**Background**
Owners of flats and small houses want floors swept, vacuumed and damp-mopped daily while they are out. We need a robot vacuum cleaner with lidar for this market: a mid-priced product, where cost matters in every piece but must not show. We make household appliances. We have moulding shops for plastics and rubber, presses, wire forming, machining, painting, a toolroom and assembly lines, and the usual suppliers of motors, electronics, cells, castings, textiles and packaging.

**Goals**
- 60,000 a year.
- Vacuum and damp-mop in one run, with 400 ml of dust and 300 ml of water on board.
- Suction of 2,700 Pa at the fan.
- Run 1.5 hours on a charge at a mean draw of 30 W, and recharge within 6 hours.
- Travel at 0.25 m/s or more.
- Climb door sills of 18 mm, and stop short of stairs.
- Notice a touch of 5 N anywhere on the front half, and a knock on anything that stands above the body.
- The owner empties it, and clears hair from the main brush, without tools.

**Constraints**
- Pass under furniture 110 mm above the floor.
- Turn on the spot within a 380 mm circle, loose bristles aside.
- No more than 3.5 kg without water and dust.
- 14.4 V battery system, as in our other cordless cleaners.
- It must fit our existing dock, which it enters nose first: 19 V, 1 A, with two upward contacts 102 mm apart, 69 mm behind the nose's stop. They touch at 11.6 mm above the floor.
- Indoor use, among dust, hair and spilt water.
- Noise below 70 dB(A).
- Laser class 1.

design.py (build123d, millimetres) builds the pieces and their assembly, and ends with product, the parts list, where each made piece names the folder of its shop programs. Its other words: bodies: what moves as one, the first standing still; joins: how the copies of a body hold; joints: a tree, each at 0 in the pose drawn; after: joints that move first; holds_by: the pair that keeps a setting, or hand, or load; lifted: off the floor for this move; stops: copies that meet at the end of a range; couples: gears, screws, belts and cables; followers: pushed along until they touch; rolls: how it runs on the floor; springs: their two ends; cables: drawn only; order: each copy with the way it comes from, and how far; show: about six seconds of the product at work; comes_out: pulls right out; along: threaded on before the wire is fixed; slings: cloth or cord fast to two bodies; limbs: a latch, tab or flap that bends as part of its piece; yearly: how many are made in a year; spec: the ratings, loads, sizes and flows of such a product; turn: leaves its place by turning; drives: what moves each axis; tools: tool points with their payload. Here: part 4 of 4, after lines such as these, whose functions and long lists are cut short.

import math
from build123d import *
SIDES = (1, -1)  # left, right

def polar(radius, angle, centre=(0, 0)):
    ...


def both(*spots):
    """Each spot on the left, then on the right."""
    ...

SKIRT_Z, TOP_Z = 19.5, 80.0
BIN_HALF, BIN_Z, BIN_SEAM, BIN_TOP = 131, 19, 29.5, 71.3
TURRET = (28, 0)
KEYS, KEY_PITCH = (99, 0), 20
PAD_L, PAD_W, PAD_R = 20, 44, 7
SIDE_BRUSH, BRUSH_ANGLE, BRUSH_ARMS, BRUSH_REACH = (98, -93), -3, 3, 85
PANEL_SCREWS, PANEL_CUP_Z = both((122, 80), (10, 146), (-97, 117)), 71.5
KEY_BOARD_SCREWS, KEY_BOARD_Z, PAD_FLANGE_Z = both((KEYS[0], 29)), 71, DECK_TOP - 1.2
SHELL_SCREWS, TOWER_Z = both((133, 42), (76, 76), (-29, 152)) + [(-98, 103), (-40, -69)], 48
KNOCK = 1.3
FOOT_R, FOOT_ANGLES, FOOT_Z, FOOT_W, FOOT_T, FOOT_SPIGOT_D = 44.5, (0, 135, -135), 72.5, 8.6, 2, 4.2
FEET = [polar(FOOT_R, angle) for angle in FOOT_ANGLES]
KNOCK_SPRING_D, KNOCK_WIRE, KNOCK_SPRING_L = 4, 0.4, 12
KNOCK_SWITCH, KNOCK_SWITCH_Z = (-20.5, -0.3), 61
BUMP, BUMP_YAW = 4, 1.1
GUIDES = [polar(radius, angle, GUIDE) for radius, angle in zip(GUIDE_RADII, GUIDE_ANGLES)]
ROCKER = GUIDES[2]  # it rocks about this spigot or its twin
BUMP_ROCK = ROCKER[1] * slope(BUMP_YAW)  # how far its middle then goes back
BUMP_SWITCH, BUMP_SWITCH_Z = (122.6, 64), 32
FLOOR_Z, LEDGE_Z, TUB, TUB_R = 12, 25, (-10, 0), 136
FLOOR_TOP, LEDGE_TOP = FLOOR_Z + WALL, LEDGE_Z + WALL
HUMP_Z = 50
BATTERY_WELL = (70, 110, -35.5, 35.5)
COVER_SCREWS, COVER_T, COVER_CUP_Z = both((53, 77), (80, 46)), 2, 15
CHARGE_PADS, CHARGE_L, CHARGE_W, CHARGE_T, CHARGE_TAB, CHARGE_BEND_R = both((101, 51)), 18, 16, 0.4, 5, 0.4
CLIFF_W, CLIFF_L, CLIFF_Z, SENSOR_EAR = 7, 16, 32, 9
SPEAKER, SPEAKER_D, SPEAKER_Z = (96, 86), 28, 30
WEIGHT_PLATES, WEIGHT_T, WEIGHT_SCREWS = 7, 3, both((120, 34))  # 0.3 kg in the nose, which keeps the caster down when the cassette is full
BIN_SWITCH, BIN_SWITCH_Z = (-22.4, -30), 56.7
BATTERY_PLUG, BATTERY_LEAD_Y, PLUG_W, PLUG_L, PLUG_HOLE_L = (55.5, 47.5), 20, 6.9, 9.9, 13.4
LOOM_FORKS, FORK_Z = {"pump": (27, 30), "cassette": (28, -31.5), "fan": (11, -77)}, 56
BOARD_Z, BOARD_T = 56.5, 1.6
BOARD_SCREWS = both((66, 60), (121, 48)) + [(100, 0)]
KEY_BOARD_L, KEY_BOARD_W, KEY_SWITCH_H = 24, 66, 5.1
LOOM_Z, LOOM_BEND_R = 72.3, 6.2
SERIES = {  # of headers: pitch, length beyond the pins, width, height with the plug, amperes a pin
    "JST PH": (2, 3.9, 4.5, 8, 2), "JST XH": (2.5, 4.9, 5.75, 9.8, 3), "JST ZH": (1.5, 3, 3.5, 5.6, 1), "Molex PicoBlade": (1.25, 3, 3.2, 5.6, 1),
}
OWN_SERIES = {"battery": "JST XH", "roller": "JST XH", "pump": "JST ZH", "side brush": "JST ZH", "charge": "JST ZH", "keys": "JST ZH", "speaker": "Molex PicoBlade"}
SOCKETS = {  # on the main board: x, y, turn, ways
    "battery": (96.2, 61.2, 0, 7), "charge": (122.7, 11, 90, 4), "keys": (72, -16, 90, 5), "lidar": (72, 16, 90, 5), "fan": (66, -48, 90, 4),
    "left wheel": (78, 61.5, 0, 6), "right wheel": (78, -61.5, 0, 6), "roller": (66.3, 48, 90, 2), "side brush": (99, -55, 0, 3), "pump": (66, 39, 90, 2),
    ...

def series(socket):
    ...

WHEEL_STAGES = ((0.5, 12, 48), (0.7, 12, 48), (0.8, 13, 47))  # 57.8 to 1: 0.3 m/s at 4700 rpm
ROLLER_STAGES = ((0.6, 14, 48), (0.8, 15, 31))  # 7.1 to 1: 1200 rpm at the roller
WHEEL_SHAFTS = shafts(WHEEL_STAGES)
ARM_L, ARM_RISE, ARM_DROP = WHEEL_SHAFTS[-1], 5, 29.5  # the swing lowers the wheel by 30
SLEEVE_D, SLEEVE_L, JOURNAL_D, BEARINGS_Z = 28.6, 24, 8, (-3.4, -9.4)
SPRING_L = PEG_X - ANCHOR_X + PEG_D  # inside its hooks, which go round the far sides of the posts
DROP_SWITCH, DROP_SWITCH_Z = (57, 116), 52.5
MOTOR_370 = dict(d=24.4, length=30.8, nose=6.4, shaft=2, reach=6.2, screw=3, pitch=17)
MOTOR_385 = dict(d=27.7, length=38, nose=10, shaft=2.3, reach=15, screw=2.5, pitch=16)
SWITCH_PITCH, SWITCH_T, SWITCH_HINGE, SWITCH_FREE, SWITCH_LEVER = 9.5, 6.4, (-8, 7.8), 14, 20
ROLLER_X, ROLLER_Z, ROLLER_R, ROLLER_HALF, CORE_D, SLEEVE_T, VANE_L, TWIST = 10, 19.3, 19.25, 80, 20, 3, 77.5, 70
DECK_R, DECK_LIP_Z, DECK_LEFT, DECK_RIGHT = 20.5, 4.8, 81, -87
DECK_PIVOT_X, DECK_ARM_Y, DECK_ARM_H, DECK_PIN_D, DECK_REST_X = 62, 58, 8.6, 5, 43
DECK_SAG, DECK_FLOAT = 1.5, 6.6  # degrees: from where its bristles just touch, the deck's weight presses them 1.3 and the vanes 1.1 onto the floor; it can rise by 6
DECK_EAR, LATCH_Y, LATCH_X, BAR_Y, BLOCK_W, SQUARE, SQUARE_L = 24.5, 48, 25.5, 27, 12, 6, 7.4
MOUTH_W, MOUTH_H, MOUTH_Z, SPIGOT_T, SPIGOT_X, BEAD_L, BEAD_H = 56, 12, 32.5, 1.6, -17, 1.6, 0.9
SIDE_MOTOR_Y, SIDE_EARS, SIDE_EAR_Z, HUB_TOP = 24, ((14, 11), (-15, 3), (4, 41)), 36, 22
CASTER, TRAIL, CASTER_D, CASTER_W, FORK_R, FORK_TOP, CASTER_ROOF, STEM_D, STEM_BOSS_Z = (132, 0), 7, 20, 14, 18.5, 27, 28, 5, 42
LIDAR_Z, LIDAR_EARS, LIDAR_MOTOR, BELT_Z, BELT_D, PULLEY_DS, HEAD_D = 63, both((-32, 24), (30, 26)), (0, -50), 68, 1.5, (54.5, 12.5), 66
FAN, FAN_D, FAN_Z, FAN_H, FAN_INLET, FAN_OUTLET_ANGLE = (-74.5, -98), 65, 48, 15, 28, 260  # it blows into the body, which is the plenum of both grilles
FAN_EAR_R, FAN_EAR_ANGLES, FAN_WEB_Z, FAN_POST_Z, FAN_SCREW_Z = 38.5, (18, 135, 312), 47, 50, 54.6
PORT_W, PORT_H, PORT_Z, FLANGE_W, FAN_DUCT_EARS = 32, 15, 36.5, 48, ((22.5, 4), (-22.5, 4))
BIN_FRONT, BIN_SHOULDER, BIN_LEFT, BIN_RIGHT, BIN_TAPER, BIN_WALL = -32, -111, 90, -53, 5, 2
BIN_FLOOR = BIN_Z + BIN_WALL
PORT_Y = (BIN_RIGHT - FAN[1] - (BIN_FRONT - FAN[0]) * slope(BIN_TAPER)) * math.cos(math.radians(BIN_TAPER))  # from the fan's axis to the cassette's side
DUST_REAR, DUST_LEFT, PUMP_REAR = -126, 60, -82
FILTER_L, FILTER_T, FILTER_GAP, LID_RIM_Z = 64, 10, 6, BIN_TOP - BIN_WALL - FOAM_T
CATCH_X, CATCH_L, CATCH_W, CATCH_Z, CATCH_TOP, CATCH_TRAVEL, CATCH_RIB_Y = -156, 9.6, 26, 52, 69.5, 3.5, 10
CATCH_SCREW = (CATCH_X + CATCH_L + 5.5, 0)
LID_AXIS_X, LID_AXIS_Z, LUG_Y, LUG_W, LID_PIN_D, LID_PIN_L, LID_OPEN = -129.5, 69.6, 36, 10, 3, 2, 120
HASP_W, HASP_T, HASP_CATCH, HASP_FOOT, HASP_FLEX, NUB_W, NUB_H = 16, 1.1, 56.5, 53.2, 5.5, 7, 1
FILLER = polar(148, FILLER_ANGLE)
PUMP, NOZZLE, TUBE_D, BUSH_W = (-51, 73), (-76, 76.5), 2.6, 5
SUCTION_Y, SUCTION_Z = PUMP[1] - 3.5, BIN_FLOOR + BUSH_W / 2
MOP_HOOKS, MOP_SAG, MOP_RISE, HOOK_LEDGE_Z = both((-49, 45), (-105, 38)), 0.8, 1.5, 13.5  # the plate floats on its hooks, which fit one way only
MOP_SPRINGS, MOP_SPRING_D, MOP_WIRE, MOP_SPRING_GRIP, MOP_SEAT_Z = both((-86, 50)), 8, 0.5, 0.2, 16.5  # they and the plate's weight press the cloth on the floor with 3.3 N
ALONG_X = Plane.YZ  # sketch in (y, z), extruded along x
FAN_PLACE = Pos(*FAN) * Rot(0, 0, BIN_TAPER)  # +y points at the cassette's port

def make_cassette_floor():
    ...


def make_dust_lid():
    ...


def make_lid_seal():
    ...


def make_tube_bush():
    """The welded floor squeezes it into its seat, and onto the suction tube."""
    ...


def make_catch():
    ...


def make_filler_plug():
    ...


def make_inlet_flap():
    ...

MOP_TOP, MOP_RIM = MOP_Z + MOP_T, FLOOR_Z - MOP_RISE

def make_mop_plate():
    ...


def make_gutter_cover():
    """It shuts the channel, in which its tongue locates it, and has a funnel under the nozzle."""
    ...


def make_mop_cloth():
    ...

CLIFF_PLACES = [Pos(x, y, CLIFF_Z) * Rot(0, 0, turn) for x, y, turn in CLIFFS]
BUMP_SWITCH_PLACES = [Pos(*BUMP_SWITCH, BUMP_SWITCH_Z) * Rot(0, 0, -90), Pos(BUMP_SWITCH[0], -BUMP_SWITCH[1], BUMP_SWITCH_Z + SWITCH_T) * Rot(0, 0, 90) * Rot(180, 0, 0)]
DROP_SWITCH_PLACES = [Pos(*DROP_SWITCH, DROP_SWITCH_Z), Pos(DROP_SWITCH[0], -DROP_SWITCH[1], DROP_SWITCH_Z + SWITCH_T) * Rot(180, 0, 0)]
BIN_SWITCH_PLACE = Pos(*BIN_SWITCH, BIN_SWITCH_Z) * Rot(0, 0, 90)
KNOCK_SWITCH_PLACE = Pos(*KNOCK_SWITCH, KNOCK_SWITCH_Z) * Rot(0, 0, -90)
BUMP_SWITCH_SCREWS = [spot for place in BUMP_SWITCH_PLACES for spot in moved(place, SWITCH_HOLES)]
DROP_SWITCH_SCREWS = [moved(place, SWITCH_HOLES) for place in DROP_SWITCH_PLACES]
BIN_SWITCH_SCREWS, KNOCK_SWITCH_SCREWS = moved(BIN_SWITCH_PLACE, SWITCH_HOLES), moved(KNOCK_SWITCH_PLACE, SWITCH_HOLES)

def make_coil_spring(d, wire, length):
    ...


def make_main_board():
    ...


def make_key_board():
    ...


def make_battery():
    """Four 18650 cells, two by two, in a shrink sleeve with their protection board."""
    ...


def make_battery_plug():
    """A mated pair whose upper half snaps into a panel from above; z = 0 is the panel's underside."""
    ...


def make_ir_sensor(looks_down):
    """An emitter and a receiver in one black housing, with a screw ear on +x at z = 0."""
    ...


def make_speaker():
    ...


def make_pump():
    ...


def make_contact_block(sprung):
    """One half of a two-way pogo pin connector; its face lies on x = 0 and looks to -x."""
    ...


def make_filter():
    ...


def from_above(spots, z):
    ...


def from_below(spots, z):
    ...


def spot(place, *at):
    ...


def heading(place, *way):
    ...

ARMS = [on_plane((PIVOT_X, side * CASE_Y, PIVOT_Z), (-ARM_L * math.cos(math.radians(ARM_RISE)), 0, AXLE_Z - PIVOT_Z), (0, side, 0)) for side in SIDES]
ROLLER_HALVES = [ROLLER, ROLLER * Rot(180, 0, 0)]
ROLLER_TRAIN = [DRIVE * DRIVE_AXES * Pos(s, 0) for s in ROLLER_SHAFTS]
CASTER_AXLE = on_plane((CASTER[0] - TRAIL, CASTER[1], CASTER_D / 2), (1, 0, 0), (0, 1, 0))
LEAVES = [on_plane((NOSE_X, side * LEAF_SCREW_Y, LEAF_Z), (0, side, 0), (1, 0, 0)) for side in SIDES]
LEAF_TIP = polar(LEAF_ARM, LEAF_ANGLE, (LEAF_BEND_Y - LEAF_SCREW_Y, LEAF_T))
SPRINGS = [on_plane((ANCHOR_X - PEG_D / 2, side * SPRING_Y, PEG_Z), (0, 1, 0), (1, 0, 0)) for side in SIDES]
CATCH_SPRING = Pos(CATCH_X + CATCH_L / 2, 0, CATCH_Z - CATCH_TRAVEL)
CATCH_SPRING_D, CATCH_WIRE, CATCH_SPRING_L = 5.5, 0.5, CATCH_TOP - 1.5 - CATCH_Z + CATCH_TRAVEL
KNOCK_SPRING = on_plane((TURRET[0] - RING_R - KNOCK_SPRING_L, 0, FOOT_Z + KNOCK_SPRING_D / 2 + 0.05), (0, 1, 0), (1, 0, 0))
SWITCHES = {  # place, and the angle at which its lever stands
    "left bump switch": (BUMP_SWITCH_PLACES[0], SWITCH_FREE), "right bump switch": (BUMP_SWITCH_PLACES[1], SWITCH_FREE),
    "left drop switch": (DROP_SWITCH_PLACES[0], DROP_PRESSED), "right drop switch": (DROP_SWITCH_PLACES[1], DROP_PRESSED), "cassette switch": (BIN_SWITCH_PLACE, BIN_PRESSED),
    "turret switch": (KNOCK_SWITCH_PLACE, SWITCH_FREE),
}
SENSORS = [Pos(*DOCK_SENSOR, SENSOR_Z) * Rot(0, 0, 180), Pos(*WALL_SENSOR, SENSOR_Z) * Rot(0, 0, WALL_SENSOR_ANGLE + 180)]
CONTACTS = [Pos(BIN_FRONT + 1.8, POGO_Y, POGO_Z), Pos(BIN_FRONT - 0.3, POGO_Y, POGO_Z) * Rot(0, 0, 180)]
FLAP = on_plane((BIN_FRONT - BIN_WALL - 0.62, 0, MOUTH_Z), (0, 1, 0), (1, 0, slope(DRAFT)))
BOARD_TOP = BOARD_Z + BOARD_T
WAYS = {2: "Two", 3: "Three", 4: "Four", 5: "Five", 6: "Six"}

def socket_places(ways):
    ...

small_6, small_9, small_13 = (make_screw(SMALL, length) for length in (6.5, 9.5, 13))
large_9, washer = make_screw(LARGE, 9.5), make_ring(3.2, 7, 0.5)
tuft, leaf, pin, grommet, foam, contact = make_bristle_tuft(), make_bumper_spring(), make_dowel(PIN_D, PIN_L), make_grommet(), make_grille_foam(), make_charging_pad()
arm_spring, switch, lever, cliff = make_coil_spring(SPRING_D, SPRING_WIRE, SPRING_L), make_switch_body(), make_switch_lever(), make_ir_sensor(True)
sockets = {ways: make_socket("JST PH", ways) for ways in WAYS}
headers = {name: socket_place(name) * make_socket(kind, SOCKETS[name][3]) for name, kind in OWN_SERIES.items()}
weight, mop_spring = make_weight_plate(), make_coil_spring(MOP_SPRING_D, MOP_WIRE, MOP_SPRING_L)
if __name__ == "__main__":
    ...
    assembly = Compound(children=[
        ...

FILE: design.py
        Pos() * make_cassette_floor(),  # Cassette floor-1
        Pos() * make_dust_lid(),  # Dust lid-1
        Pos(0, 0, LID_RIM_Z) * make_lid_seal(),  # Lid seal-1
        Location(ALONG_X) * Pos(SUCTION_Y, SUCTION_Z, PUMP_REAR - 2.4) * make_tube_bush(),  # Tube bush-1
        FAN_PLACE * Pos(0, PORT_Y + FILTER_GAP, BIN_FLOOR) * make_filter(),  # Filter-1
        FLAP * make_inlet_flap(),  # Inlet flap-1
        Pos() * make_catch(),  # Catch-1
        CATCH_SPRING * make_coil_spring(CATCH_SPRING_D, CATCH_WIRE, CATCH_SPRING_L),  # Catch spring-1

        Pos(*CATCH_SCREW, CATCH_Z + 2) * washer,  # Catch washer-1
        Pos(*CATCH_SCREW, CATCH_Z + 2.5) * small_6,  # Catch screw-1
        Pos(*FILLER) * make_filler_plug(),  # Filler plug-1
        Pos(*PUMP, BIN_FLOOR) * make_pump(),  # Pump-1
        CONTACTS[0] * make_contact_block(True),  # Pogo pins-1
        CONTACTS[1] * make_contact_block(False),  # Pogo pads-1
        Pos() * make_mop_plate(),  # Mop plate-1
        Pos() * make_gutter_cover(),  # Gutter cover-1
        *[place * mop_spring for place in from_above(MOP_SPRINGS, MOP_TOP)],  # Mop spring
        Pos() * make_mop_cloth(),  # Mop cloth-1
        Pos(sum(BATTERY_WELL[:2]) / 2, 0, FLOOR_Z) * make_battery(),  # Battery-1
        Pos(*BATTERY_PLUG, HUMP_Z) * make_battery_plug(),  # Battery plug-1
        *[place * contact for place in from_above(CHARGE_PADS, FLOOR_Z - CHARGE_T)],  # Charging pad
        Pos(0, 0, BOARD_Z) * make_main_board(),  # Main board-1
        *[place * small_6 for place in from_above(BOARD_SCREWS, BOARD_TOP)],  # Board screw
        *[place * sockets[2] for place in socket_places(2)],  # Two-way plug
        *[place * sockets[3] for place in socket_places(3)],  # Three-way plug
        *[place * sockets[4] for place in socket_places(4)],  # Four-way plug
        *[place * sockets[5] for place in socket_places(5)],  # Five-way plug
        *[place * sockets[6] for place in socket_places(6)],  # Six-way plug
        headers["battery"],  # Battery header-1
        headers["roller"],  # Roller header-1
        headers["pump"],  # Pump header-1
        headers["side brush"],  # Side brush header-1
        headers["charge"],  # Charge header-1
        headers["keys"],  # Keys header-1
        headers["speaker"],  # Speaker header-1
        Pos(*KEYS, KEY_BOARD_Z - BOARD_T) * make_key_board(),  # Key board-1
        *[place * small_6 for place in from_below(KEY_BOARD_SCREWS, KEY_BOARD_Z - BOARD_T)],  # Key board screw
        *[place * switch for place, _ in SWITCHES.values()],  # Switch
        *[place * Pos(*SWITCH_HINGE) * Rot(0, 0, angle) * lever for place, angle in SWITCHES.values()],  # Switch lever
        *[Pos(*at, z + SWITCH_T) * small_13 for spots, z in ((BUMP_SWITCH_SCREWS, BUMP_SWITCH_Z), (sum(DROP_SWITCH_SCREWS, []), DROP_SWITCH_Z), (BIN_SWITCH_SCREWS, BIN_SWITCH_Z), (KNOCK_SWITCH_SCREWS, KNOCK_SWITCH_Z)) for at in spots],  # Switch screw
        *[place * cliff for place in CLIFF_PLACES],  # Cliff sensor
        SENSORS[0] * make_ir_sensor(False),  # Dock receiver-1
        SENSORS[1] * make_ir_sensor(False),  # Wall sensor-1
        *[place * Pos(SENSOR_EAR, 0, 1.6) * small_6 for place in CLIFF_PLACES + SENSORS],  # Sensor screw
        Pos(*SPEAKER, SPEAKER_Z) * make_speaker(),  # Speaker-1
    ])


# The product
WHITE, GREY, DARK, BLACK, SMOKED, NATURAL = "#f1f1ef plastic", "#9aa0a2 plastic", "#3a3b3e plastic", "black plastic", "#4d4d55 plastic", "#ece8da plastic"
UP, DOWN, AHEAD, BEHIND, LEFT, RIGHT = [0, 0, 1], [0, 0, -1], [1, 0, 0], [-1, 0, 0], [0, 1, 0], [0, -1, 0]
HANDS = ("left", "right")
MADE = {  # material, finish
    "Chassis": ("ABS", "#e4e4e2 plastic"), "Upper shell": ("ABS", WHITE), "Top panel": ("ABS", WHITE), "Turret cap": ("ABS", WHITE), "Key pad": ("silicone", "#a9b0b0 rubber"),
    "Bottom cover": ("ABS", "#e4e4e2 plastic"), "Grille foam": ("foam", "black foam"), "Bumper": ("ABS", WHITE), "Bumper retainer": ("ABS", WHITE),
    "Rubbing strip": ("rubber EPDM", "#e9e8e1 rubber"), "Side window": ("PC", "#17151a plastic"), "Front window": ("PC", "#17151a plastic"), "Bumper spring": ("stainless spring steel 301", "stainless steel"),
    "Left wheel housing": ("ABS", DARK), "Right wheel housing": ("ABS", DARK), "Left arm case": ("PA6-GF30", BLACK), "Right arm case": ("PA6-GF30", BLACK),
    "Left arm lid": ("PA6-GF30", BLACK), "Right arm lid": ("PA6-GF30", BLACK), "Wheel pinion": ("PA6", NATURAL), "First gear": ("acetal (POM)", WHITE),
    "Second gear": ("PA6", NATURAL), "Axle gear": ("acetal (POM)", WHITE), "Wheel hub": ("ABS", DARK), "Tyre": ("TPE", "#4a4b4e rubber"), "Arm spring": ("spring steel", "steel"),
    "Caster fork": ("acetal (POM)", GREY), "Caster stem": ("cold-heading steel C10C", "zinc steel"), "Caster roller": ("PA6", BLACK),
    "Brush deck": ("ABS", GREY), "Roller gearcase": ("PA6-GF30", GREY), "Gearcase lid": ("PA6-GF30", GREY), "Roller pinion": ("acetal (POM)", WHITE), "Roller idler": ("PA6", NATURAL),
    "Roller gear": ("acetal (POM)", WHITE), "Roller core": ("ABS", DARK), "Left vanes": ("rubber NR", "#d0502a rubber"), "Right vanes": ("rubber NR", "#d0502a rubber"),
    "Bearing block": ("acetal (POM)", GREY), "Brush guard": ("ABS", GREY), "Floor lip": ("rubber NR", "black rubber"), "Dirt duct": ("silicone", "#55565a rubber"),
    "Felt washer": ("felt", "grey felt"), "Side brush": ("TPU", "black rubber"), "Fan duct": ("ABS", DARK), "Port seal": ("foam", "black foam"), "Fan seal": ("foam", "black foam"),
    "Cassette body": ("PC", SMOKED), "Cassette floor": ("PC", SMOKED), "Dust lid": ("PC", SMOKED), "Inlet flap": ("rubber NR", "black rubber"), "Catch": ("acetal (POM)", GREY),
    "Mouth seal": ("foam", "black foam"), "Lid seal": ("foam", "black foam"), "Tube bush": ("silicone", "#2a2a2c rubber"),
    "Catch spring": ("stainless steel 304", "stainless steel"), "Filler plug": ("silicone", "#2a2a2c rubber"), "Mop plate": ("ABS", GREY),
    "Gutter cover": ("ABS", GREY), "Mop spring": ("stainless steel 304", "stainless steel"), "Turret spring": ("stainless steel 304", "stainless steel"), "Weight plate": ("steel DC01", "zinc steel"),
    "Charging pad": ("steel DC01", "nickel"), "Main board": ("FR4", "green"), "Key board": ("FR4", "green"),
}
SCREWS = {
    "TAPPING 2.9x9.5": ("Shell", "Cover", "Housing", "Wheel", "Lidar"), "TAPPING 2.9x32": ("Weight",), "TAPPING 2.2x13": ("Switch",),
    "TAPPING 2.2x6.5": ("Panel", "Turret", "Spring", "Arm", "Lid", "Gearmotor", "Duct", "Fan", "Board", "Key board", "Sensor", "Catch"), "TAPPING 2.2x9.5": ("Retainer", "Gearcase", "Brush"),
    "ISO7045 M3x5": ("Wheel motor",), "ISO7045 M2.5x5": ("Roller motor",),  # these two with a patch of thread lock
}
WHEEL_MOTOR, ROLLER_MOTOR = "DC motor RC-370 12 V 3 W 5000 rpm with Hall encoder", "DC motor RS-385 12 V 10 W 8500 rpm"
SIDE_MOTOR, LIDAR = "DC gear motor 12 V 1.5 W 50:1 160 rpm with square output", "triangulation lidar unit 5 V 2 W, class 1, with belt drive motor"
BLOWER, SWITCH = "centrifugal fan with splash-proof brushless motor and driver, 14.4 V 22 W 20000 rpm 2700 Pa", "microswitch 19.8 x 6.4 with hinge lever, 30 V 1 A"


def bought(name, finish, grams, material="ABS", **more):
    return {"bought": name, "finish": finish, "material": material, "grams": grams, **more}


def tapped(motor):
    return [{"male": False, "d": motor["screw"], "pitch": {3: 0.5, 2.5: 0.45}[motor["screw"]], "from": [x, y, 0], "to": [x, y, -4.5]} for x, y in both((0, motor["pitch"] / 2))]


PIECES = {name: {"folder": name.lower().replace(" ", "_"), "material": material, "finish": finish} for name, (material, finish) in MADE.items()}
PIECES["Bumper spring"]["flexible"] = PIECES["Charging pad"]["set"] = True
PIECES |= {f"{use} screw": {"bought": size} for size, uses in SCREWS.items() for use in uses}
PIECES |= {f"{use} bearing {ring}": {"bought": f"BEARING {size}"} for use, size in (("Wheel", 688), ("Roller", 688), ("Drive", 6801)) for ring in ("inner", "outer")}
PIECES |= {f"{word}-way plug": bought(f"JST PH 2.0 header with plug, {ways} ways, 2 A", NATURAL, 0.15 * ways, "PA6") for ways, word in WAYS.items()}
PIECES |= {f"{name.capitalize()} header": bought(f"{kind} {SERIES[kind][0]} header with plug, {SOCKETS[name][3]} ways, {SERIES[kind][4]} A a pin", NATURAL, (0.25 if kind == "JST XH" else 0.08) * SOCKETS[name][3], "PA6")
           for name, kind in OWN_SERIES.items()}
PIECES |= {
    "Gear pin": {"bought": "ISO2338 2x14"}, "Caster axle": {"bought": "ISO2338 3x20"}, "Caster clip": {"bought": "ORING 4x1"}, **{f"{use} washer": {"bought": "ISO7089 M3"} for use in ("Catch", "Fan", "Turret")},
    "Wheel motor": bought(WHEEL_MOTOR, "zinc steel", 53, "steel", threads=tapped(MOTOR_370)), "Wheel rotor": bought(WHEEL_MOTOR, "steel", 2.5, "steel"),
    "Roller motor": bought(ROLLER_MOTOR, "zinc steel", 76, "steel", threads=tapped(MOTOR_385)), "Roller rotor": bought(ROLLER_MOTOR, "steel", 1.8, "steel"),
    "Side gearmotor": bought(SIDE_MOTOR, GREY, 48), "Side output": bought(SIDE_MOTOR, WHITE, 3, "acetal (POM)"),
    "Lidar base": bought(LIDAR, BLACK, 95), "Lidar head": bought(LIDAR, BLACK, 70), "Lidar pulley": bought(LIDAR, BLACK, 4), "Lidar belt": bought("round rubber belt 1.5 x 200", "black rubber", 0.6, "rubber"),
    "Fan case": bought(BLOWER, BLACK, 105), "Impeller": bought(BLOWER, DARK, 30), "Fan grommet": bought("rubber grommet 6.5 x 2, bore 4.7", "black rubber", 0.3, "rubber"),
    "Switch": bought(SWITCH, BLACK, 1.8, "PA6"), "Switch lever": bought(SWITCH, "stainless steel", 0.2, "stainless steel 304"),
    "Battery": bought("lithium-ion battery pack 4S1P 18650 14.4 V 3500 mAh 7 A with protection board and thermistor", "#2a55b8 plastic", 200),
    "Battery plug": bought("snap-in panel connector pair, 3 mm pitch, 6 ways, 5 A a pin, two pins to a pole", BLACK, 3, "PA6"),
    "Pump": bought("micro diaphragm water pump 5 V 0.5 W 3 ml/min", NATURAL, 12), "Speaker": bought("speaker 28 mm 8 ohm 0.5 W", "steel", 6),
    "Pogo pins": bought("pogo pin connector, 2 ways, 1 A", BLACK, 0.6, "PA6"), "Pogo pads": bought("pogo target connector, 2 ways, 1 A", BLACK, 0.5, "PA6"),
    "Cliff sensor": bought("infrared reflex cliff sensor 3.3 V", BLACK, 2.5), "Wall sensor": bought("infrared wall distance sensor 3.3 V", BLACK, 2.5), "Dock receiver": bought("infrared beacon receiver 38 kHz 3.3 V", BLACK, 2.5),
    "Filter": bought("HEPA filter 64 x 45 x 10 with mesh prefilter, foam edge and one keyed corner", WHITE, 10), "Mop cloth": bought("microfibre mop pad with self-adhesive hook-and-loop tape", "#8f9aa6 fabric", 14, "fabric"),
    "Bristle tuft": bought("nylon bristle tuft", BLACK, 0.5, "PA6", flexible=True),
    "Left bristle row": bought("nylon strip brush, right-hand helix", BLACK, 1.5, "PA6"), "Right bristle row": bought("nylon strip brush, left-hand helix", BLACK, 1.5, "PA6"),
}


def copies(name, last, first=1):
    return [f"{name}-{k}" for k in range(first, last + 1)]


def share(name, each, k):
    """The copies that belong to wheel module k."""
    return copies(name, each * k, each * (k - 1) + 1)


def hinge(name, on, at, axis, **more):
    return {"name": name, "type": "hinge", "on": on, "moves": name, "at": list(at), "axis": axis, **more}


def put(names, way=None, travel=40, **more):
    return {"put": [names] if isinstance(names, str) else names, **({"from": list(way), "travel": travel} if way else {}), **more}


def wheel_module(k):
    """Bodies, joints, joins, gear pairs and order of assembly of the left (1) or right (2) wheel."""
    hand, arm, side = HANDS[k - 1], ARMS[k - 1], SIDES[k - 1]
    case, lid, housing = (f"{hand.title()} {name}-1" for name in ("arm case", "arm lid", "wheel housing"))
    motor, rotor, hub, tyre = (f"{name}-{k}" for name in ("Wheel motor", "Wheel rotor", "Wheel hub", "Tyre"))
    gears = [f"{name}-{k}" for name in ("Wheel pinion", "First gear", "Second gear", "Axle gear")]
    shafts_ = [f"{hand} {name}" for name in ("rotor", "first gear", "second gear", "wheel")]
    inner, outer, pins = share("Wheel bearing inner", 2, k), share("Wheel bearing outer", 2, k), share("Gear pin", 2, k)
    out, inward = [0, side, 0], [0, -side, 0]
    return {
        "bodies": {f"{hand} arm": [case, lid, motor, *outer, *pins, *share("Arm screw", 3, k), *share("Wheel motor screw", 2, k)],
                   shafts_[0]: [rotor, gears[0]], shafts_[1]: [gears[1]], shafts_[2]: [gears[2]], shafts_[3]: [gears[3], hub, tyre, f"Wheel screw-{k}", *inner]},
        "joints": [hinge(f"{hand} arm", "frame", spot(arm, 0, 0, -SLEEVE_L / 2), RIGHT, range=[0, ARM_DROP], lifted=True), *(hinge(name, f"{hand} arm", spot(arm, s, 0, 0), LEFT) for name, s in zip(shafts_, WHEEL_SHAFTS))],
        "joins": [[rotor, gears[0], "press"], [tyre, hub, "overmould"], *([ring, case, "press"] for ring in outer + pins), *([ring, gears[3], "press"] for ring in inner)],
        "couples": [{"follows": shafts_[i], "drive": shafts_[i + 1], "ratio": -wheel / pinion, "between": gears[i:i + 2]} for i, (_, pinion, wheel) in reversed(list(enumerate(WHEEL_STAGES)))],
        "stops": [{"joint": f"{hand} arm", "at": at, "between": [case, housing]} for at in (0, ARM_DROP)],
        "springs": [{"copy": f"Arm spring-{k}", "from": ["frame", spot(SPRINGS[k - 1], 0, 0, 0)], "to": [f"{hand} arm", spot(SPRINGS[k - 1], 0, 0, SPRING_L)]}],
        "followers": [{"joint": f"{hand} drop switch", "between": [f"Switch lever-{k + 2}", case], "toward": 1}],
        "drives": [{"joint": shafts_[3], "by": [motor, rotor], "rated": 0.1, "peak": 0.5, "speed": 480}],
        "order": [{"group": f"{hand} wheel", "steps": [put(hub), put(tyre, out)]},  # the tyre is moulded onto the hub, not pushed on
                  {"group": f"{hand} arm", "steps": [
                      put(case), put([inner[0], outer[0]], out), put([inner[1], outer[1]], inward), put(pins, out), put([motor, rotor], inward), put(share("Wheel motor screw", 2, k), out),
                      put(gears[0], out), put(gears[1], out), put(gears[3], out), put(gears[2], out), put(lid, out), put(share("Arm screw", 3, k), out),
                      put(f"@{hand} wheel", inward), put(f"Wheel screw-{k}", inward)]},
                  put(f"@{hand} arm", UP, 90), put(housing, UP, 90), put([f"Housing screw-{k + 2 * i}" for i in range(3)], UP), put(f"Arm spring-{k}", UP)],
    }


MODULES = [wheel_module(1), wheel_module(2)]


def of_modules(key):
    return [item for module in MODULES for item in module[key]]


def cable(d, finish, *points, start=None, end=None, body="frame", first=None):
    """A cable through points, which leaves along start and arrives along end; its first point may ride on another body."""
    points = [Vector(p) for p in points]
    ways = [Vector(start)] + [(b - a).normalized() + (c - b).normalized() for a, b, c in zip(points, points[1:], points[2:])] + [Vector(end)]
    return {"d": d, "finish": finish, "through": [[first if first and not k else body, [round(v, 2) for v in p], [round(v, 3) for v in way.normalized()]] for k, (p, way) in enumerate(zip(points, ways))]}


def loom(socket, d, finish, start, *points, first=None):
    """A lead that arches over into its plug on the main board."""
    plug = Vector(*SOCKETS[socket][:2], BOARD_TOP + SERIES[series(socket)][3])
    back = Vector(points[-1][0] - plug.X, points[-1][1] - plug.Y).normalized()
    rise = LOOM_Z - plug.Z
    lead = cable(d, finish, *points, plug + back * min(rise, LOOM_BEND_R) + Vector(0, 0, rise), plug, start=start, end=DOWN, first=first)
    lead["through"][-2][2] = [round(-v, 3) for v in back]
    return lead


def cores(lead):
    """A power lead as its two cores, side by side: the one of its own colour, and the return."""
    points, d = [Vector(p) for _, p, _ in lead["through"]], 0.7 * lead["d"]
    runs = [points[min(k + 1, len(points) - 1)] - points[max(k - 1, 0)] for k in range(len(points))]
    across = [Vector(-run.Y, run.X).normalized() * d / 2 for run in runs]
    return [{"d": round(d, 2), "finish": finish, "through": [[body, [round(v, 2) for v in p + n * side], way] for (body, _, way), p, n in zip(lead["through"], points, across)]}
            for side, finish in zip(SIDES, (lead["finish"], "black rubber"))]


def side_looms(k):
    hand, side = HANDS[k], SIDES[k]
    mirrored = lambda *points: [(x, side * y, z) for x, y, z in points]
    return [
        *cores(loom(f"{hand} wheel", 2, "red rubber", [0, -side, 0], spot(ARMS[k], -9.25, 0, -MOTOR_370["length"] - 7), *mirrored((66, 79, 38), (66, 76, 52), (68.5, 71, 66)), first=f"{hand} arm")),
        *cores(loom(f"{hand} drop", 1.4, "yellow rubber", [0, -side, 0], spot(DROP_SWITCH_PLACES[k], 0, -6, SWITCH_T / 2), *mirrored((64, 98, 58), (91, 84, 68)))),
        loom(f"{hand} cliff", 1.6, "blue rubber", UP, spot(CLIFF_PLACES[k + 2], 0, 0, 5), *mirrored((90, 109, 54), (106, 86, 68))),
        loom(f"{hand} nose cliff", 1.6, "blue rubber", UP, spot(CLIFF_PLACES[k], 0, 0, 5), *mirrored((143, 32.5, 50), (137, 32, 64))),
        *cores(loom(f"{hand} bump", 1.4, "yellow rubber", UP, spot(BUMP_SWITCH_PLACES[k], 0, -5, SWITCH_T / 2 + side * 1.2), *mirrored((119, 67, 47), (128, 63, 60), (131, 52, 69)))),
        loom("charge", 1.2, ("red rubber", "black rubber")[k], UP, *mirrored((CHARGE_PADS[0][0] + CHARGE_L / 2 + 2, CHARGE_PADS[0][1], FLOOR_TOP + CHARGE_T), (113.5, 50.5, 30), (114, 48.5, 48), (114.5, 41, 53.4), (116, 28, 53)), (125, 5 + 13 * side, 53), (133, 11 + 4 * side, 57), (135, 11 + 3 * side, 66)),
    ]


# Electrics
# VBAT 14.4 V (12 to 16.8), 7 A peak: the protected pack, through its panel plug (10 A), its header (9 A) and an 8 A fuse.
#   The dock's 19 V, 1 A come in by the two pads. A charger chip gives the pack 0.8 A up to 16.8 V, ends on taper, watches the thermistor and wakes a flat pack, all without the processor.
# VMOT 14.4 V, 6.3 A peak: VBAT through the stop switch Q1, which the processor opens on the power key or a lifted wheel, and which drops out when its watchdog resets it.
#   Wheel motors (12 V, limited to 1 A each): H-bridges, which also brake by shorting; their encoders take 3.3 V in the same six-way leads.
#   Roller (limited to 2.5 A, on a 3 A plug): an H-bridge whose shunt tells a jam. Side brush (0.3 A): a low-side switch, with a shunt that tells a stall and a resettable fuse.
#   Fan (1.5 A): its own driver, by PWM, with speed feedback.
# VSYS, 0.7 A peak: the dock, or VBAT through the main switch Q3. The power key turns Q3 on and the processor holds it; switched off, the board draws only leakage.
# +5V 1.5 A: step-down from VSYS. Lidar with its motor (0.4 A, switched), pump through the pogo pins (0.1 A), speaker.
# +3V3 0.6 A: regulator from +5V. Motor processor, Linux module for mapping and Wi-Fi, gyroscope, key board, the pull-ups of six switches,
#   and, switched, four cliff sensors, wall sensor and dock receiver.
CABLES = [
    *side_looms(0), *side_looms(1),
    *cores(cable(2, "red rubber", (BATTERY_WELL[0] + 0.5, BATTERY_LEAD_Y, 36), (62, BATTERY_LEAD_Y + 1, 33), (BATTERY_PLUG[0], 31, 24), (BATTERY_PLUG[0], 41, 23.5), (*BATTERY_PLUG, HUMP_Z - 16.4), start=BEHIND, end=UP)),
    *cores(loom("battery", 2, "red rubber", UP, (*BATTERY_PLUG, HUMP_Z + 8.4), (60, 51, 68), (74, 54, 71))),
    loom("wall", 1.6, "green rubber", UP, spot(SENSORS[1], 0, 0, 5), (80, -121, 67), (87, -88, 71)),
    loom("dock", 1.6, "green rubber", BEHIND, spot(SENSORS[0], CLIFF_W / 2, 5.5, 3), (138, -8, 63)),
    *cores(loom("roller", 1.8, "red rubber", RIGHT, spot(ROLLER_TRAIN[0], -4, -6, -MOTOR_385["length"]), (35, 36.5, 57), (45, 37, 60), (53, 39, 68), first="deck")),
    *cores(loom("pump", 1.4, "red rubber", AHEAD, spot(CONTACTS[0], 6, 0, 0), (-12, 60, 56), (-2, 38, 56), (14, 30, 56), (*LOOM_FORKS["pump"], FORK_Z), (40, 30, 56), (52, 34, 62))),
    *cores(loom("cassette", 1.4, "yellow rubber", AHEAD, spot(BIN_SWITCH_PLACE, 0, -6, SWITCH_T / 2), (-4, -32, 58), (14, -31, 56.5), (*LOOM_FORKS["cassette"], FORK_Z), (42, -32, 56.5), (53, -36, 63))),
    *cores(loom("turret", 1.4, "yellow rubber", DOWN, spot(KNOCK_SWITCH_PLACE, 0, -5, 2), (-25.5, -6, 56.5), (-21, -12, 55.5), (-10, -16, 55.5), (4, -19, 56), (16, -28, 57.5), (*LOOM_FORKS["cassette"], FORK_Z + 1.5), (42, -31.5, 58.5), (54, -33, 62))),
    *cores(loom("fan", 2, "red rubber", AHEAD, (FAN[0] + 19, FAN[1], FAN_Z + FAN_H + 6.7), (-36, -93, 67), (-10, -80, 60), (*LOOM_FORKS["fan"], FORK_Z), (32, -73, 59), (51, -57, 67))),
    *cores(loom("lidar", 1.8, "red rubber", AHEAD, (TURRET[0] + 18, 0, LIDAR_Z - 5), (55, 4, 57.5), (61.5, 11, 64))),
    *cores(loom("keys", 1.6, "white rubber", BEHIND, (KEYS[0] - KEY_BOARD_L / 2 + 1, SOCKETS["keys"][1], KEY_BOARD_Z + 1.3),
                (82, -8, 70), (82, 8, 67), (94, 21, 65), (108, 12, 65), (108, -8, 65), (96, -21, 65), (85, -23, 67.5))),  # a loop that lets the top be lifted and unplugged
    *cores(loom("side brush", 1.4, "red rubber", UP, (SIDE_BRUSH[0], SIDE_BRUSH[1] + SIDE_MOTOR_Y - 7, SIDE_EAR_Z + 15.5), (97, -73, 67))),
    *cores(loom("speaker", 1.4, "red rubber", UP, (*SPEAKER, SPEAKER_Z + 5.5), (97, 82, 54), (98.5, 74, 69))),
    *cores(cable(1.4, "red rubber", spot(CONTACTS[1], 6, 0, 0), (-46, 74, 50), (-45, 73, 42), (PUMP[0] + 9, PUMP[1], BIN_FLOOR + 13), start=BEHIND, end=DOWN, body="cassette")),
    cable(TUBE_D, "clear silicone", (PUMP[0] - 17, SUCTION_Y, SUCTION_Z), (PUMP_REAR - 6, SUCTION_Y, SUCTION_Z), start=BEHIND, end=BEHIND, body="cassette"),
    cable(TUBE_D, "clear silicone", (PUMP[0] - 17, NOZZLE[1], BIN_FLOOR + 11), (*NOZZLE, BIN_FLOOR + 3), start=BEHIND, end=DOWN, body="cassette"),
]
PLUGS = [copy for ways, word in WAYS.items() for copy in copies(f"{word}-way plug", len(socket_places(ways)))] + [f"{name.capitalize()} header-1" for name in OWN_SERIES]
BRISTLE_ROWS = {hand: copies(f"{hand} bristle row", 2) for hand in ("Left", "Right")}
TUFTS, WINDOWS = copies("Bristle tuft", BRUSH_ARMS), ["Side window-1", "Front window-1"]

product = {
    "name": "Robot vacuum cleaner with lidar",
    "yearly": 60000,
    "pieces": PIECES,
    "bodies": {
        "frame": ["Chassis-1"], **MODULES[0]["bodies"], **MODULES[1]["bodies"],
        "bumper": ["Bumper-1", "Bumper retainer-1", "Rubbing strip-1", *WINDOWS, *copies("Retainer screw", len(GUIDES))],
        "caster": ["Caster fork-1", "Caster stem-1", "Caster clip-1"], "caster roller": ["Caster roller-1", "Caster axle-1"],
        "turret": ["Turret cap-1"], "mop": ["Mop plate-1", "Gutter cover-1", "Mop cloth-1", *copies("Mop spring", 2)],
        "deck": ["Brush deck-1", "Roller gearcase-1", "Gearcase lid-1", *copies("Gearcase screw", 2), *copies("Lid screw", 3), "Roller motor-1", *copies("Roller motor screw", 2), "Gear pin-5",
                 "Drive bearing outer-1", "Roller bearing inner-1", "Bearing block-1", "Brush guard-1", "Floor lip-1"],
        "roller rotor": ["Roller rotor-1", "Roller pinion-1"], "roller idler": ["Roller idler-1"],
        "roller": ["Roller gear-1", "Drive bearing inner-1", "Roller core-1", "Left vanes-1", "Right vanes-1", *BRISTLE_ROWS["Left"], *BRISTLE_ROWS["Right"], "Roller bearing outer-1"],
        "side brush": ["Side output-1", "Side brush-1", *TUFTS, "Brush screw-1"], "lidar": ["Lidar head-1"], "lidar rotor": ["Lidar pulley-1"], "fan": ["Impeller-1"],
        "cassette": ["Cassette body-1", "Cassette floor-1", "Filter-1", "Inlet flap-1", "Catch spring-1", "Catch washer-1", "Catch screw-1", "Filler plug-1", "Pump-1", "Tube bush-1", "Pogo pads-1"],
        "catch": ["Catch-1"], "dust lid": ["Dust lid-1", "Lid seal-1"], **{name: [f"Switch lever-{k}"] for k, name in enumerate(SWITCHES, 1)},
    },
    "joins": [
        *of_modules("joins"), ["Rubbing strip-1", "Bumper-1", "glue"], *([window, "Bumper-1", "weld"] for window in WINDOWS),
        ["Caster stem-1", "Caster fork-1", "press"], ["Caster axle-1", "Caster roller-1", "press"], ["Caster axle-1", "Caster fork-1", "snap"],
        ["Roller pinion-1", "Roller rotor-1", "press"], ["Gear pin-5", "Roller gearcase-1", "press"], ["Drive bearing outer-1", "Roller gearcase-1", "press"], ["Drive bearing inner-1", "Roller gear-1", "press"],
        ["Roller bearing outer-1", "Roller core-1", "press"], ["Roller bearing inner-1", "Bearing block-1", "press"],
        *([f"{hand} vanes-1", "Roller core-1", "glue"] for hand in BRISTLE_ROWS),
        *([row, f"{hand} vanes-1", "glue"] for hand, rows in BRISTLE_ROWS.items() for row in rows),  # a drop that keeps a strip from creeping along its T-slot
        ["Brush guard-1", "Brush deck-1", "snap"], ["Floor lip-1", "Brush guard-1", "glue"], ["Dirt duct-1", "Brush deck-1", "snap"], ["Dirt duct-1", "Chassis-1", "press"], ["Mouth seal-1", "Chassis-1", "glue"],
        *([tuft, "Side brush-1", "overmould"] for tuft in TUFTS), ["Felt washer-1", "Chassis-1", "glue"], ["Port seal-1", "Fan duct-1", "glue"], ["Fan seal-1", "Fan duct-1", "glue"],
        *([foam, "Chassis-1", "glue"] for foam in copies("Grille foam", 2)), ["Speaker-1", "Chassis-1", "glue"], ["Pogo pins-1", "Chassis-1", "glue"], ["Battery plug-1", "Chassis-1", "snap"],
        *([plug, "Main board-1", "solder"] for plug in PLUGS),
        ["Cassette floor-1", "Cassette body-1", "weld"], ["Inlet flap-1", "Cassette body-1", "glue"], ["Filler plug-1", "Cassette body-1", "snap"], ["Pogo pads-1", "Cassette body-1", "glue"],
        ["Lid seal-1", "Dust lid-1", "glue"], ["Dust lid-1", "Cassette body-1", "snap"], ["Filter-1", "Cassette body-1", "snap"], ["Pump-1", "Cassette floor-1", "glue"],
        ["Mop plate-1", "Chassis-1", "snap"], ["Gutter cover-1", "Mop plate-1", "weld"], *([spring, "Mop plate-1", "press"] for spring in copies("Mop spring", 2)),
        ["Mop cloth-1", "Mop plate-1", "glue"],  # only its hook tape is glued; the cloth peels off that for washing
    ],
    "joints": [
        *of_modules("joints"),
        hinge("caster", "frame", (*CASTER, CASTER_ROOF), UP), hinge("caster roller", "caster", spot(CASTER_AXLE, 0, 0, 0), LEFT),
        hinge("deck", "frame", (DECK_PIVOT_X, 0, ROLLER_Z), LEFT, range=[-DECK_SAG, DECK_FLOAT], holds_by="load", lifted=True),  # it hangs by its weight until the floor bears it
        *(hinge(name, "deck", spot(place, 0, 0, 0), LEFT) for name, place in zip(("roller rotor", "roller idler", "roller"), ROLLER_TRAIN)),
        hinge("side brush", "frame", (*SIDE_BRUSH, LEDGE_TOP), UP), hinge("lidar", "frame", (*TURRET, BELT_Z), UP),
        hinge("lidar rotor", "frame", spot(Pos(*TURRET), *LIDAR_MOTOR, BELT_Z), UP), hinge("fan", "frame", (*FAN, FAN_Z + FAN_H), UP),
        {"name": "bumper", "type": "turn-slide", "on": "frame", "moves": "bumper", "at": [ROCKER[0], 0, LEDGE_TOP], "axis": BEHIND, "about": UP,
         "range": {"slide": [0, BUMP], "turn": [-BUMP_YAW, BUMP_YAW]}, "after": {"bumper.slide": BUMP_ROCK}},
        {"name": "turret", "type": "slide", "on": "frame", "moves": "turret", "at": [*TURRET, FOOT_Z], "axis": BEHIND, "range": [0, KNOCK]},
        {"name": "mop", "type": "slide", "on": "frame", "moves": "mop", "at": [MOP_SPRINGS[0][0], 0, FLOOR_Z], "axis": UP, "range": [-MOP_SAG, MOP_RISE], "holds_by": "load", "lifted": True},  # the floor bears it
        {"name": "cassette", "type": "slide", "on": "frame", "moves": "cassette", "at": [BIN_SHOULDER, 0, PORT_Z], "axis": BEHIND, "range": [0, 150], "comes_out": True,
         "after": {"catch": CATCH_TRAVEL}, "holds_by": ["Catch-1", "Upper shell-1"]},
        {"name": "catch", "type": "slide", "on": "cassette", "moves": "catch", "at": spot(CATCH_SPRING, 0, 0, 10), "axis": DOWN, "range": [0, CATCH_TRAVEL]},
        hinge("dust lid", "cassette", (LID_AXIS_X, 0, LID_AXIS_Z), RIGHT, range=[0, LID_OPEN], after={"catch": CATCH_TRAVEL, "cassette": 150, "hasp": HASP_FLEX}, holds_by=["Dust lid-1", "Cassette body-1"]),
        *(hinge(name, "frame", spot(place, *SWITCH_HINGE, SWITCH_T / 2), heading(place, 0, 0, 1), range=[3 - angle, SWITCH_FREE - angle]) for name, (place, angle) in SWITCHES.items()),
    ],
    "stops": [
        *of_modules("stops"), {"joint": "deck", "at": -DECK_SAG, "between": ["Brush deck-1", "Bottom cover-1"]}, {"joint": "deck", "at": DECK_FLOAT, "between": ["Brush deck-1", "Chassis-1"]},
        *({"joint": "bumper.slide", "at": at, "between": [copy, "Chassis-1"]} for at, copy in ((0, "Bumper retainer-1"), (BUMP, "Bumper-1"))), {"joint": "cassette", "at": 0, "between": ["Cassette floor-1", "Chassis-1"]},
        {"joint": "catch", "at": 0, "between": ["Catch-1", "Catch washer-1"]}, {"joint": "catch", "at": CATCH_TRAVEL, "between": ["Catch-1", "Cassette body-1"]},
        *({"joint": "dust lid", "at": at, "between": ["Dust lid-1", "Cassette body-1"]} for at in (0, LID_OPEN)),
        *({"joint": "turret", "at": at, "between": ["Turret cap-1", "Upper shell-1"]} for at in (0, KNOCK)),
        *({"joint": "mop", "at": at, "between": ["Mop plate-1", "Chassis-1"]} for at in (-MOP_SAG, MOP_RISE)),
    ],
    "couples": [
        *of_modules("couples"),
        {"follows": "roller idler", "drive": "roller", "ratio": -ROLLER_STAGES[1][2] / ROLLER_STAGES[1][1], "between": ["Roller idler-1", "Roller gear-1"]},
        {"follows": "roller rotor", "drive": "roller idler", "ratio": -ROLLER_STAGES[0][2] / ROLLER_STAGES[0][1], "between": ["Roller pinion-1", "Roller idler-1"]},
        {"follows": "lidar rotor", "drive": "lidar", "between": ["Lidar pulley-1", "Lidar head-1"], "belt": "Lidar belt-1"},
    ],
    "followers": [
        *of_modules("followers"), *({"joint": f"{hand} bump switch", "between": [f"Switch lever-{k}", "Bumper-1"], "toward": 1} for k, hand in enumerate(HANDS, 1)),
        {"joint": "cassette switch", "between": ["Switch lever-5", "Cassette body-1"], "toward": 1}, {"joint": "turret switch", "between": ["Switch lever-6", "Turret cap-1"], "toward": 1},
    ],
    "springs": [
        *of_modules("springs"), {"copy": "Catch spring-1", "from": ["cassette", spot(CATCH_SPRING, 0, 0, 0)], "to": ["catch", spot(CATCH_SPRING, 0, 0, CATCH_SPRING_L)]},
        *({"copy": f"Bumper spring-{k}", "from": ["frame", spot(leaf, 0, 0, 0)], "to": ["bumper", spot(leaf, LEAF_TIP[0], 0, LEAF_TIP[1])]} for k, leaf in enumerate(LEAVES, 1)),
        {"copy": "Turret spring-1", "from": ["frame", spot(KNOCK_SPRING, 0, 0, 0)], "to": ["turret", spot(KNOCK_SPRING, 0, 0, KNOCK_SPRING_L)]},
        *({"copy": f"Mop spring-{k}", "from": ["mop", [*at, MOP_TOP]], "to": ["frame", [*at, MOP_SEAT_Z]]} for k, at in enumerate(MOP_SPRINGS, 1)),
    ],
    "slings": [["Dirt duct-1", "frame", "deck"]],  # a bellows, which flexes as the deck floats
    "limbs": [{"name": "flap", "of": "Inlet flap-1", "box": [[-MOUTH_W, -MOUTH_H, -1], [MOUTH_W, MOUTH_H / 2 + 2, 1]], "at": spot(FLAP, 0, MOUTH_H / 2 + 2, 0), "axis": LEFT, "range": [0, 70]},
              {"name": "hasp", "of": "Dust lid-1", "box": [[BIN_FRONT - 1, -HASP_W, HASP_FOOT - 1], [BIN_FRONT + 6, HASP_W, BIN_TOP - BIN_WALL - 0.5]], "at": [BIN_FRONT, 0, BIN_TOP - BIN_WALL - 0.5], "axis": RIGHT, "range": [0, HASP_FLEX]},
              *({"name": f"{name} key", "of": "Key pad-1", "box": [[-5, y - 5, KEY_BOARD_Z], [5, y + 5, TOP_Z + 1]], "at": [KEYS[0] - PAD_L / 2, y, TOP_Z - 1], "axis": LEFT, "range": [0, 3.5]}
                for name, (_, y) in zip(("power", "home"), both((0, KEY_PITCH / 2))))],
    "drives": [
        *of_modules("drives"), {"joint": "roller", "by": ["Roller motor-1", "Roller rotor-1"], "rated": 0.04, "peak": 0.2, "speed": 7200},
        {"joint": "side brush", "by": ["Side gearmotor-1", "Side output-1"], "rated": 0.03, "peak": 0.1, "speed": 960},
        {"joint": "lidar", "by": ["Lidar base-1", "Lidar pulley-1"], "rated": 0.004, "peak": 0.015, "speed": 1800},
        {"joint": "fan", "by": ["Fan case-1", "Impeller-1"], "rated": 0.008, "peak": 0.015, "speed": 120000},
    ],
    "tools": [{"on": "Cassette body-1", "at": [BIN_SHOULDER, 0, PORT_Z], "payload_kg": 0.4}],  # 300 ml of water and 400 ml of dust, taken at one point
    "rolls": {"along": AHEAD, "wheels": [["left wheel", "Tyre-1"], ["right wheel", "Tyre-2"], ["caster roller", "Caster roller-1"]]},
    "cables": CABLES,
    "order": [
        put("Chassis-1"), put(copies("Charging pad", 2), DOWN), put("Felt washer-1", DOWN),
        {"group": "caster roller", "steps": [put("Caster roller-1"), put("Caster axle-1", LEFT)]},
        {"group": "caster", "steps": [put("Caster fork-1"), put("Caster stem-1", UP), put("Caster clip-1", UP), put("@caster roller", DOWN)]}, put("@caster", DOWN),
        *of_modules("order"),
        {"group": "roller", "steps": [
            put("Roller core-1"), put("Left vanes-1", LEFT, 100), put("Right vanes-1", RIGHT, 100),
            *(put(rows, heading(half, 0, 0, 1), VANE_L + 5, lead=side * 360 / TWIST * VANE_L, at=spot(half, 0, 0, 0)) for rows, half, side in zip(BRISTLE_ROWS.values(), ROLLER_HALVES, SIDES)),
            put(["Roller bearing inner-1", "Roller bearing outer-1"], RIGHT), put("Bearing block-1", RIGHT)]},
        {"group": "roller drive", "steps": [
            put("Roller gearcase-1"), put(["Drive bearing inner-1", "Drive bearing outer-1"], LEFT), put("Gear pin-5", LEFT), put(["Roller motor-1", "Roller rotor-1"], RIGHT), put(copies("Roller motor screw", 2), LEFT),
            put("Roller pinion-1", LEFT), put("Roller gear-1", LEFT), put("Roller idler-1", LEFT), put("Gearcase lid-1", LEFT), put(copies("Lid screw", 3), LEFT)]},
        {"group": "guard", "steps": [put("Brush guard-1"), put("Floor lip-1", DOWN)]},

        {"group": "deck", "steps": [put("Brush deck-1"), put("@roller drive", LEFT, 60), put(copies("Gearcase screw", 2), LEFT), put("@roller", path=[[0, DECK_LEFT - ROLLER_HALF - SQUARE_L - 0.1, 0], [0, 0, -50]]),
                                    put("@guard", DOWN), put("Dirt duct-1", BEHIND)]},
        put("@deck", DOWN, 80), put("Mouth seal-1", BEHIND), put("Battery plug-1", UP),
        put(copies("Cliff sensor", 4), UP, 60), put(["Side gearmotor-1", "Side output-1"], UP, 60), put(copies("Gearmotor screw", 3), UP), put("Speaker-1", UP, 60),
        *(put([f"Switch-{k}", f"Switch lever-{k}"], UP, 60) for k in range(1, len(SWITCHES) + 1)), put(copies("Switch screw", 2 * len(SWITCHES)), UP),
        put(["Dock receiver-1", "Wall sensor-1"], UP), put(copies("Sensor screw", 6), UP), put("Pogo pins-1", UP),
        *(put(plate, UP, 60) for plate in copies("Weight plate", WEIGHT_PLATES)), put(copies("Weight screw", 2), UP),
        {"group": "fan duct", "steps": [put("Fan duct-1"), put("Port seal-1", heading(FAN_PLACE, 0, 1, 0)), put("Fan seal-1", UP)]},
        put("@fan duct", UP, 70), put(copies("Duct screw", 2), UP),
        {"group": "fan", "steps": [put(["Fan case-1", "Impeller-1"]), *(put(f"Fan grommet-{k}", (*polar(1, angle), 0), 12) for k, angle in enumerate(FAN_EAR_ANGLES, 1))]},
        put("@fan", UP), put(copies("Fan washer", 3), UP), put(copies("Fan screw", 3), UP), put(copies("Grille foam", 2), UP, 60),
        put(["Lidar base-1", "Lidar head-1", "Lidar pulley-1"], UP), put("Lidar belt-1", in_place="wound"), put(copies("Lidar screw", 4), UP),
        {"group": "main board", "steps": [put("Main board-1"), put(PLUGS, UP, 10)]}, put("@main board", UP), put(copies("Board screw", len(BOARD_SCREWS)), UP),
        put(copies("Bumper spring", 2), AHEAD), put(copies("Spring screw", 2), AHEAD),
        {"group": "cassette floor", "steps": [put("Cassette floor-1"), put("Pump-1", UP)]},
        {"group": "dust lid", "steps": [put("Dust lid-1"), put("Lid seal-1", DOWN)]},
        {"group": "cassette", "steps": [
            put("Cassette body-1"), put("Pogo pads-1", AHEAD), put("Inlet flap-1", path=[[-10, 0, 0], [0, 0, -40]]), put("Tube bush-1", DOWN), put("@cassette floor", DOWN), put("Filter-1", UP, 60),
            put("@dust lid", UP, turn={"at": [LID_AXIS_X, 0, LID_AXIS_Z], "axis": RIGHT, "angle": 90}),
            put("Catch spring-1", UP), put("Catch-1", UP), put("Catch washer-1", UP), put("Catch screw-1", UP), put("Filler plug-1", UP)]},
        put("@cassette", BEHIND, 150),  # it can go in at any time, for the ramp of its catch clicks past the shell
        {"group": "top", "steps": [
            put("Upper shell-1"), put("Turret cap-1", UP), put(copies("Turret washer", len(FEET)), UP), put(copies("Turret screw", len(FEET)), UP), put("Turret spring-1", UP),
            put("Key pad-1", UP), put("Top panel-1", UP), put(copies("Panel screw", len(PANEL_SCREWS)), DOWN), put("Key board-1", DOWN, 60), put(copies("Key board screw", 2), DOWN)]},
        put("@top", UP, 90), put(copies("Shell screw", len(SHELL_SCREWS)), DOWN, 50),
        {"group": "bumper", "steps": [put("Bumper-1"), put(WINDOWS[0], LEFT, 20), put(WINDOWS[1], BEHIND, 20), put("Rubbing strip-1", AHEAD, 170)]},
        put("@bumper", AHEAD, 180), put("Bumper retainer-1", DOWN), put(copies("Retainer screw", len(GUIDES)), DOWN),
        put("Battery-1", DOWN, 50), put("Bottom cover-1", DOWN), put(copies("Cover screw", len(COVER_SCREWS)), DOWN),
        {"group": "side brush", "steps": [put(TUFTS), put("Side brush-1", UP)]},  # the brush is moulded round its tufts
        put("@side brush", DOWN), put("Brush screw-1", DOWN),
        {"group": "mop", "steps": [put("Mop plate-1"), put("Gutter cover-1", UP), put(copies("Mop spring", 2), UP), put("Mop cloth-1", DOWN)]}, put("@mop", DOWN),
    ],
    "show": [
        {"move": {"lidar": 360, "fan": 1440, "roller": 360, "side brush": 180}, "seconds": 1},
        {"move": {"roll": 400, "deck": DECK_FLOAT / 2, "lidar": 2160, "fan": 7200, "roller": 2880, "side brush": 1260}, "seconds": 2.5, "steady": True},
        {"move": {"roll": 404, "bumper.slide": BUMP_ROCK, "bumper.turn": BUMP_YAW, "turret": KNOCK, "lidar": 2340, "fan": 7920, "roller": 3240, "side brush": 1380}, "seconds": 0.3, "steady": True},
        {"move": {"roll": 250, "deck": 0, "bumper.slide": 0, "bumper.turn": 0, "turret": 0, "caster": 180, "lidar": 3240, "fan": 10800, "roller": 4320, "side brush": 1800}, "seconds": 1.2},
        {"move": {"catch": CATCH_TRAVEL}, "seconds": 0.2}, {"move": {"cassette": 150}, "seconds": 0.8}, {"move": {"hasp": HASP_FLEX}, "seconds": 0.1}, {"move": {"dust lid": 90}, "seconds": 0.5},
    ],
    "spec": {"size": [337, 335, 100], "grams": 2900, "volts": 14.4, "watts": 30, "run_hours": 1.5,
             "flows": [{"of": "air", "bar": 0.027, "in": [SPIGOT_X + 3, 0, MOUTH_Z], "out": spot(Pos(*FAN) * Rot(0, 0, FAN_OUTLET_ANGLE), FAN_D / 2 + 3, 10, FAN_Z + FAN_H / 2), "open": {"flap": 70}}]},
}
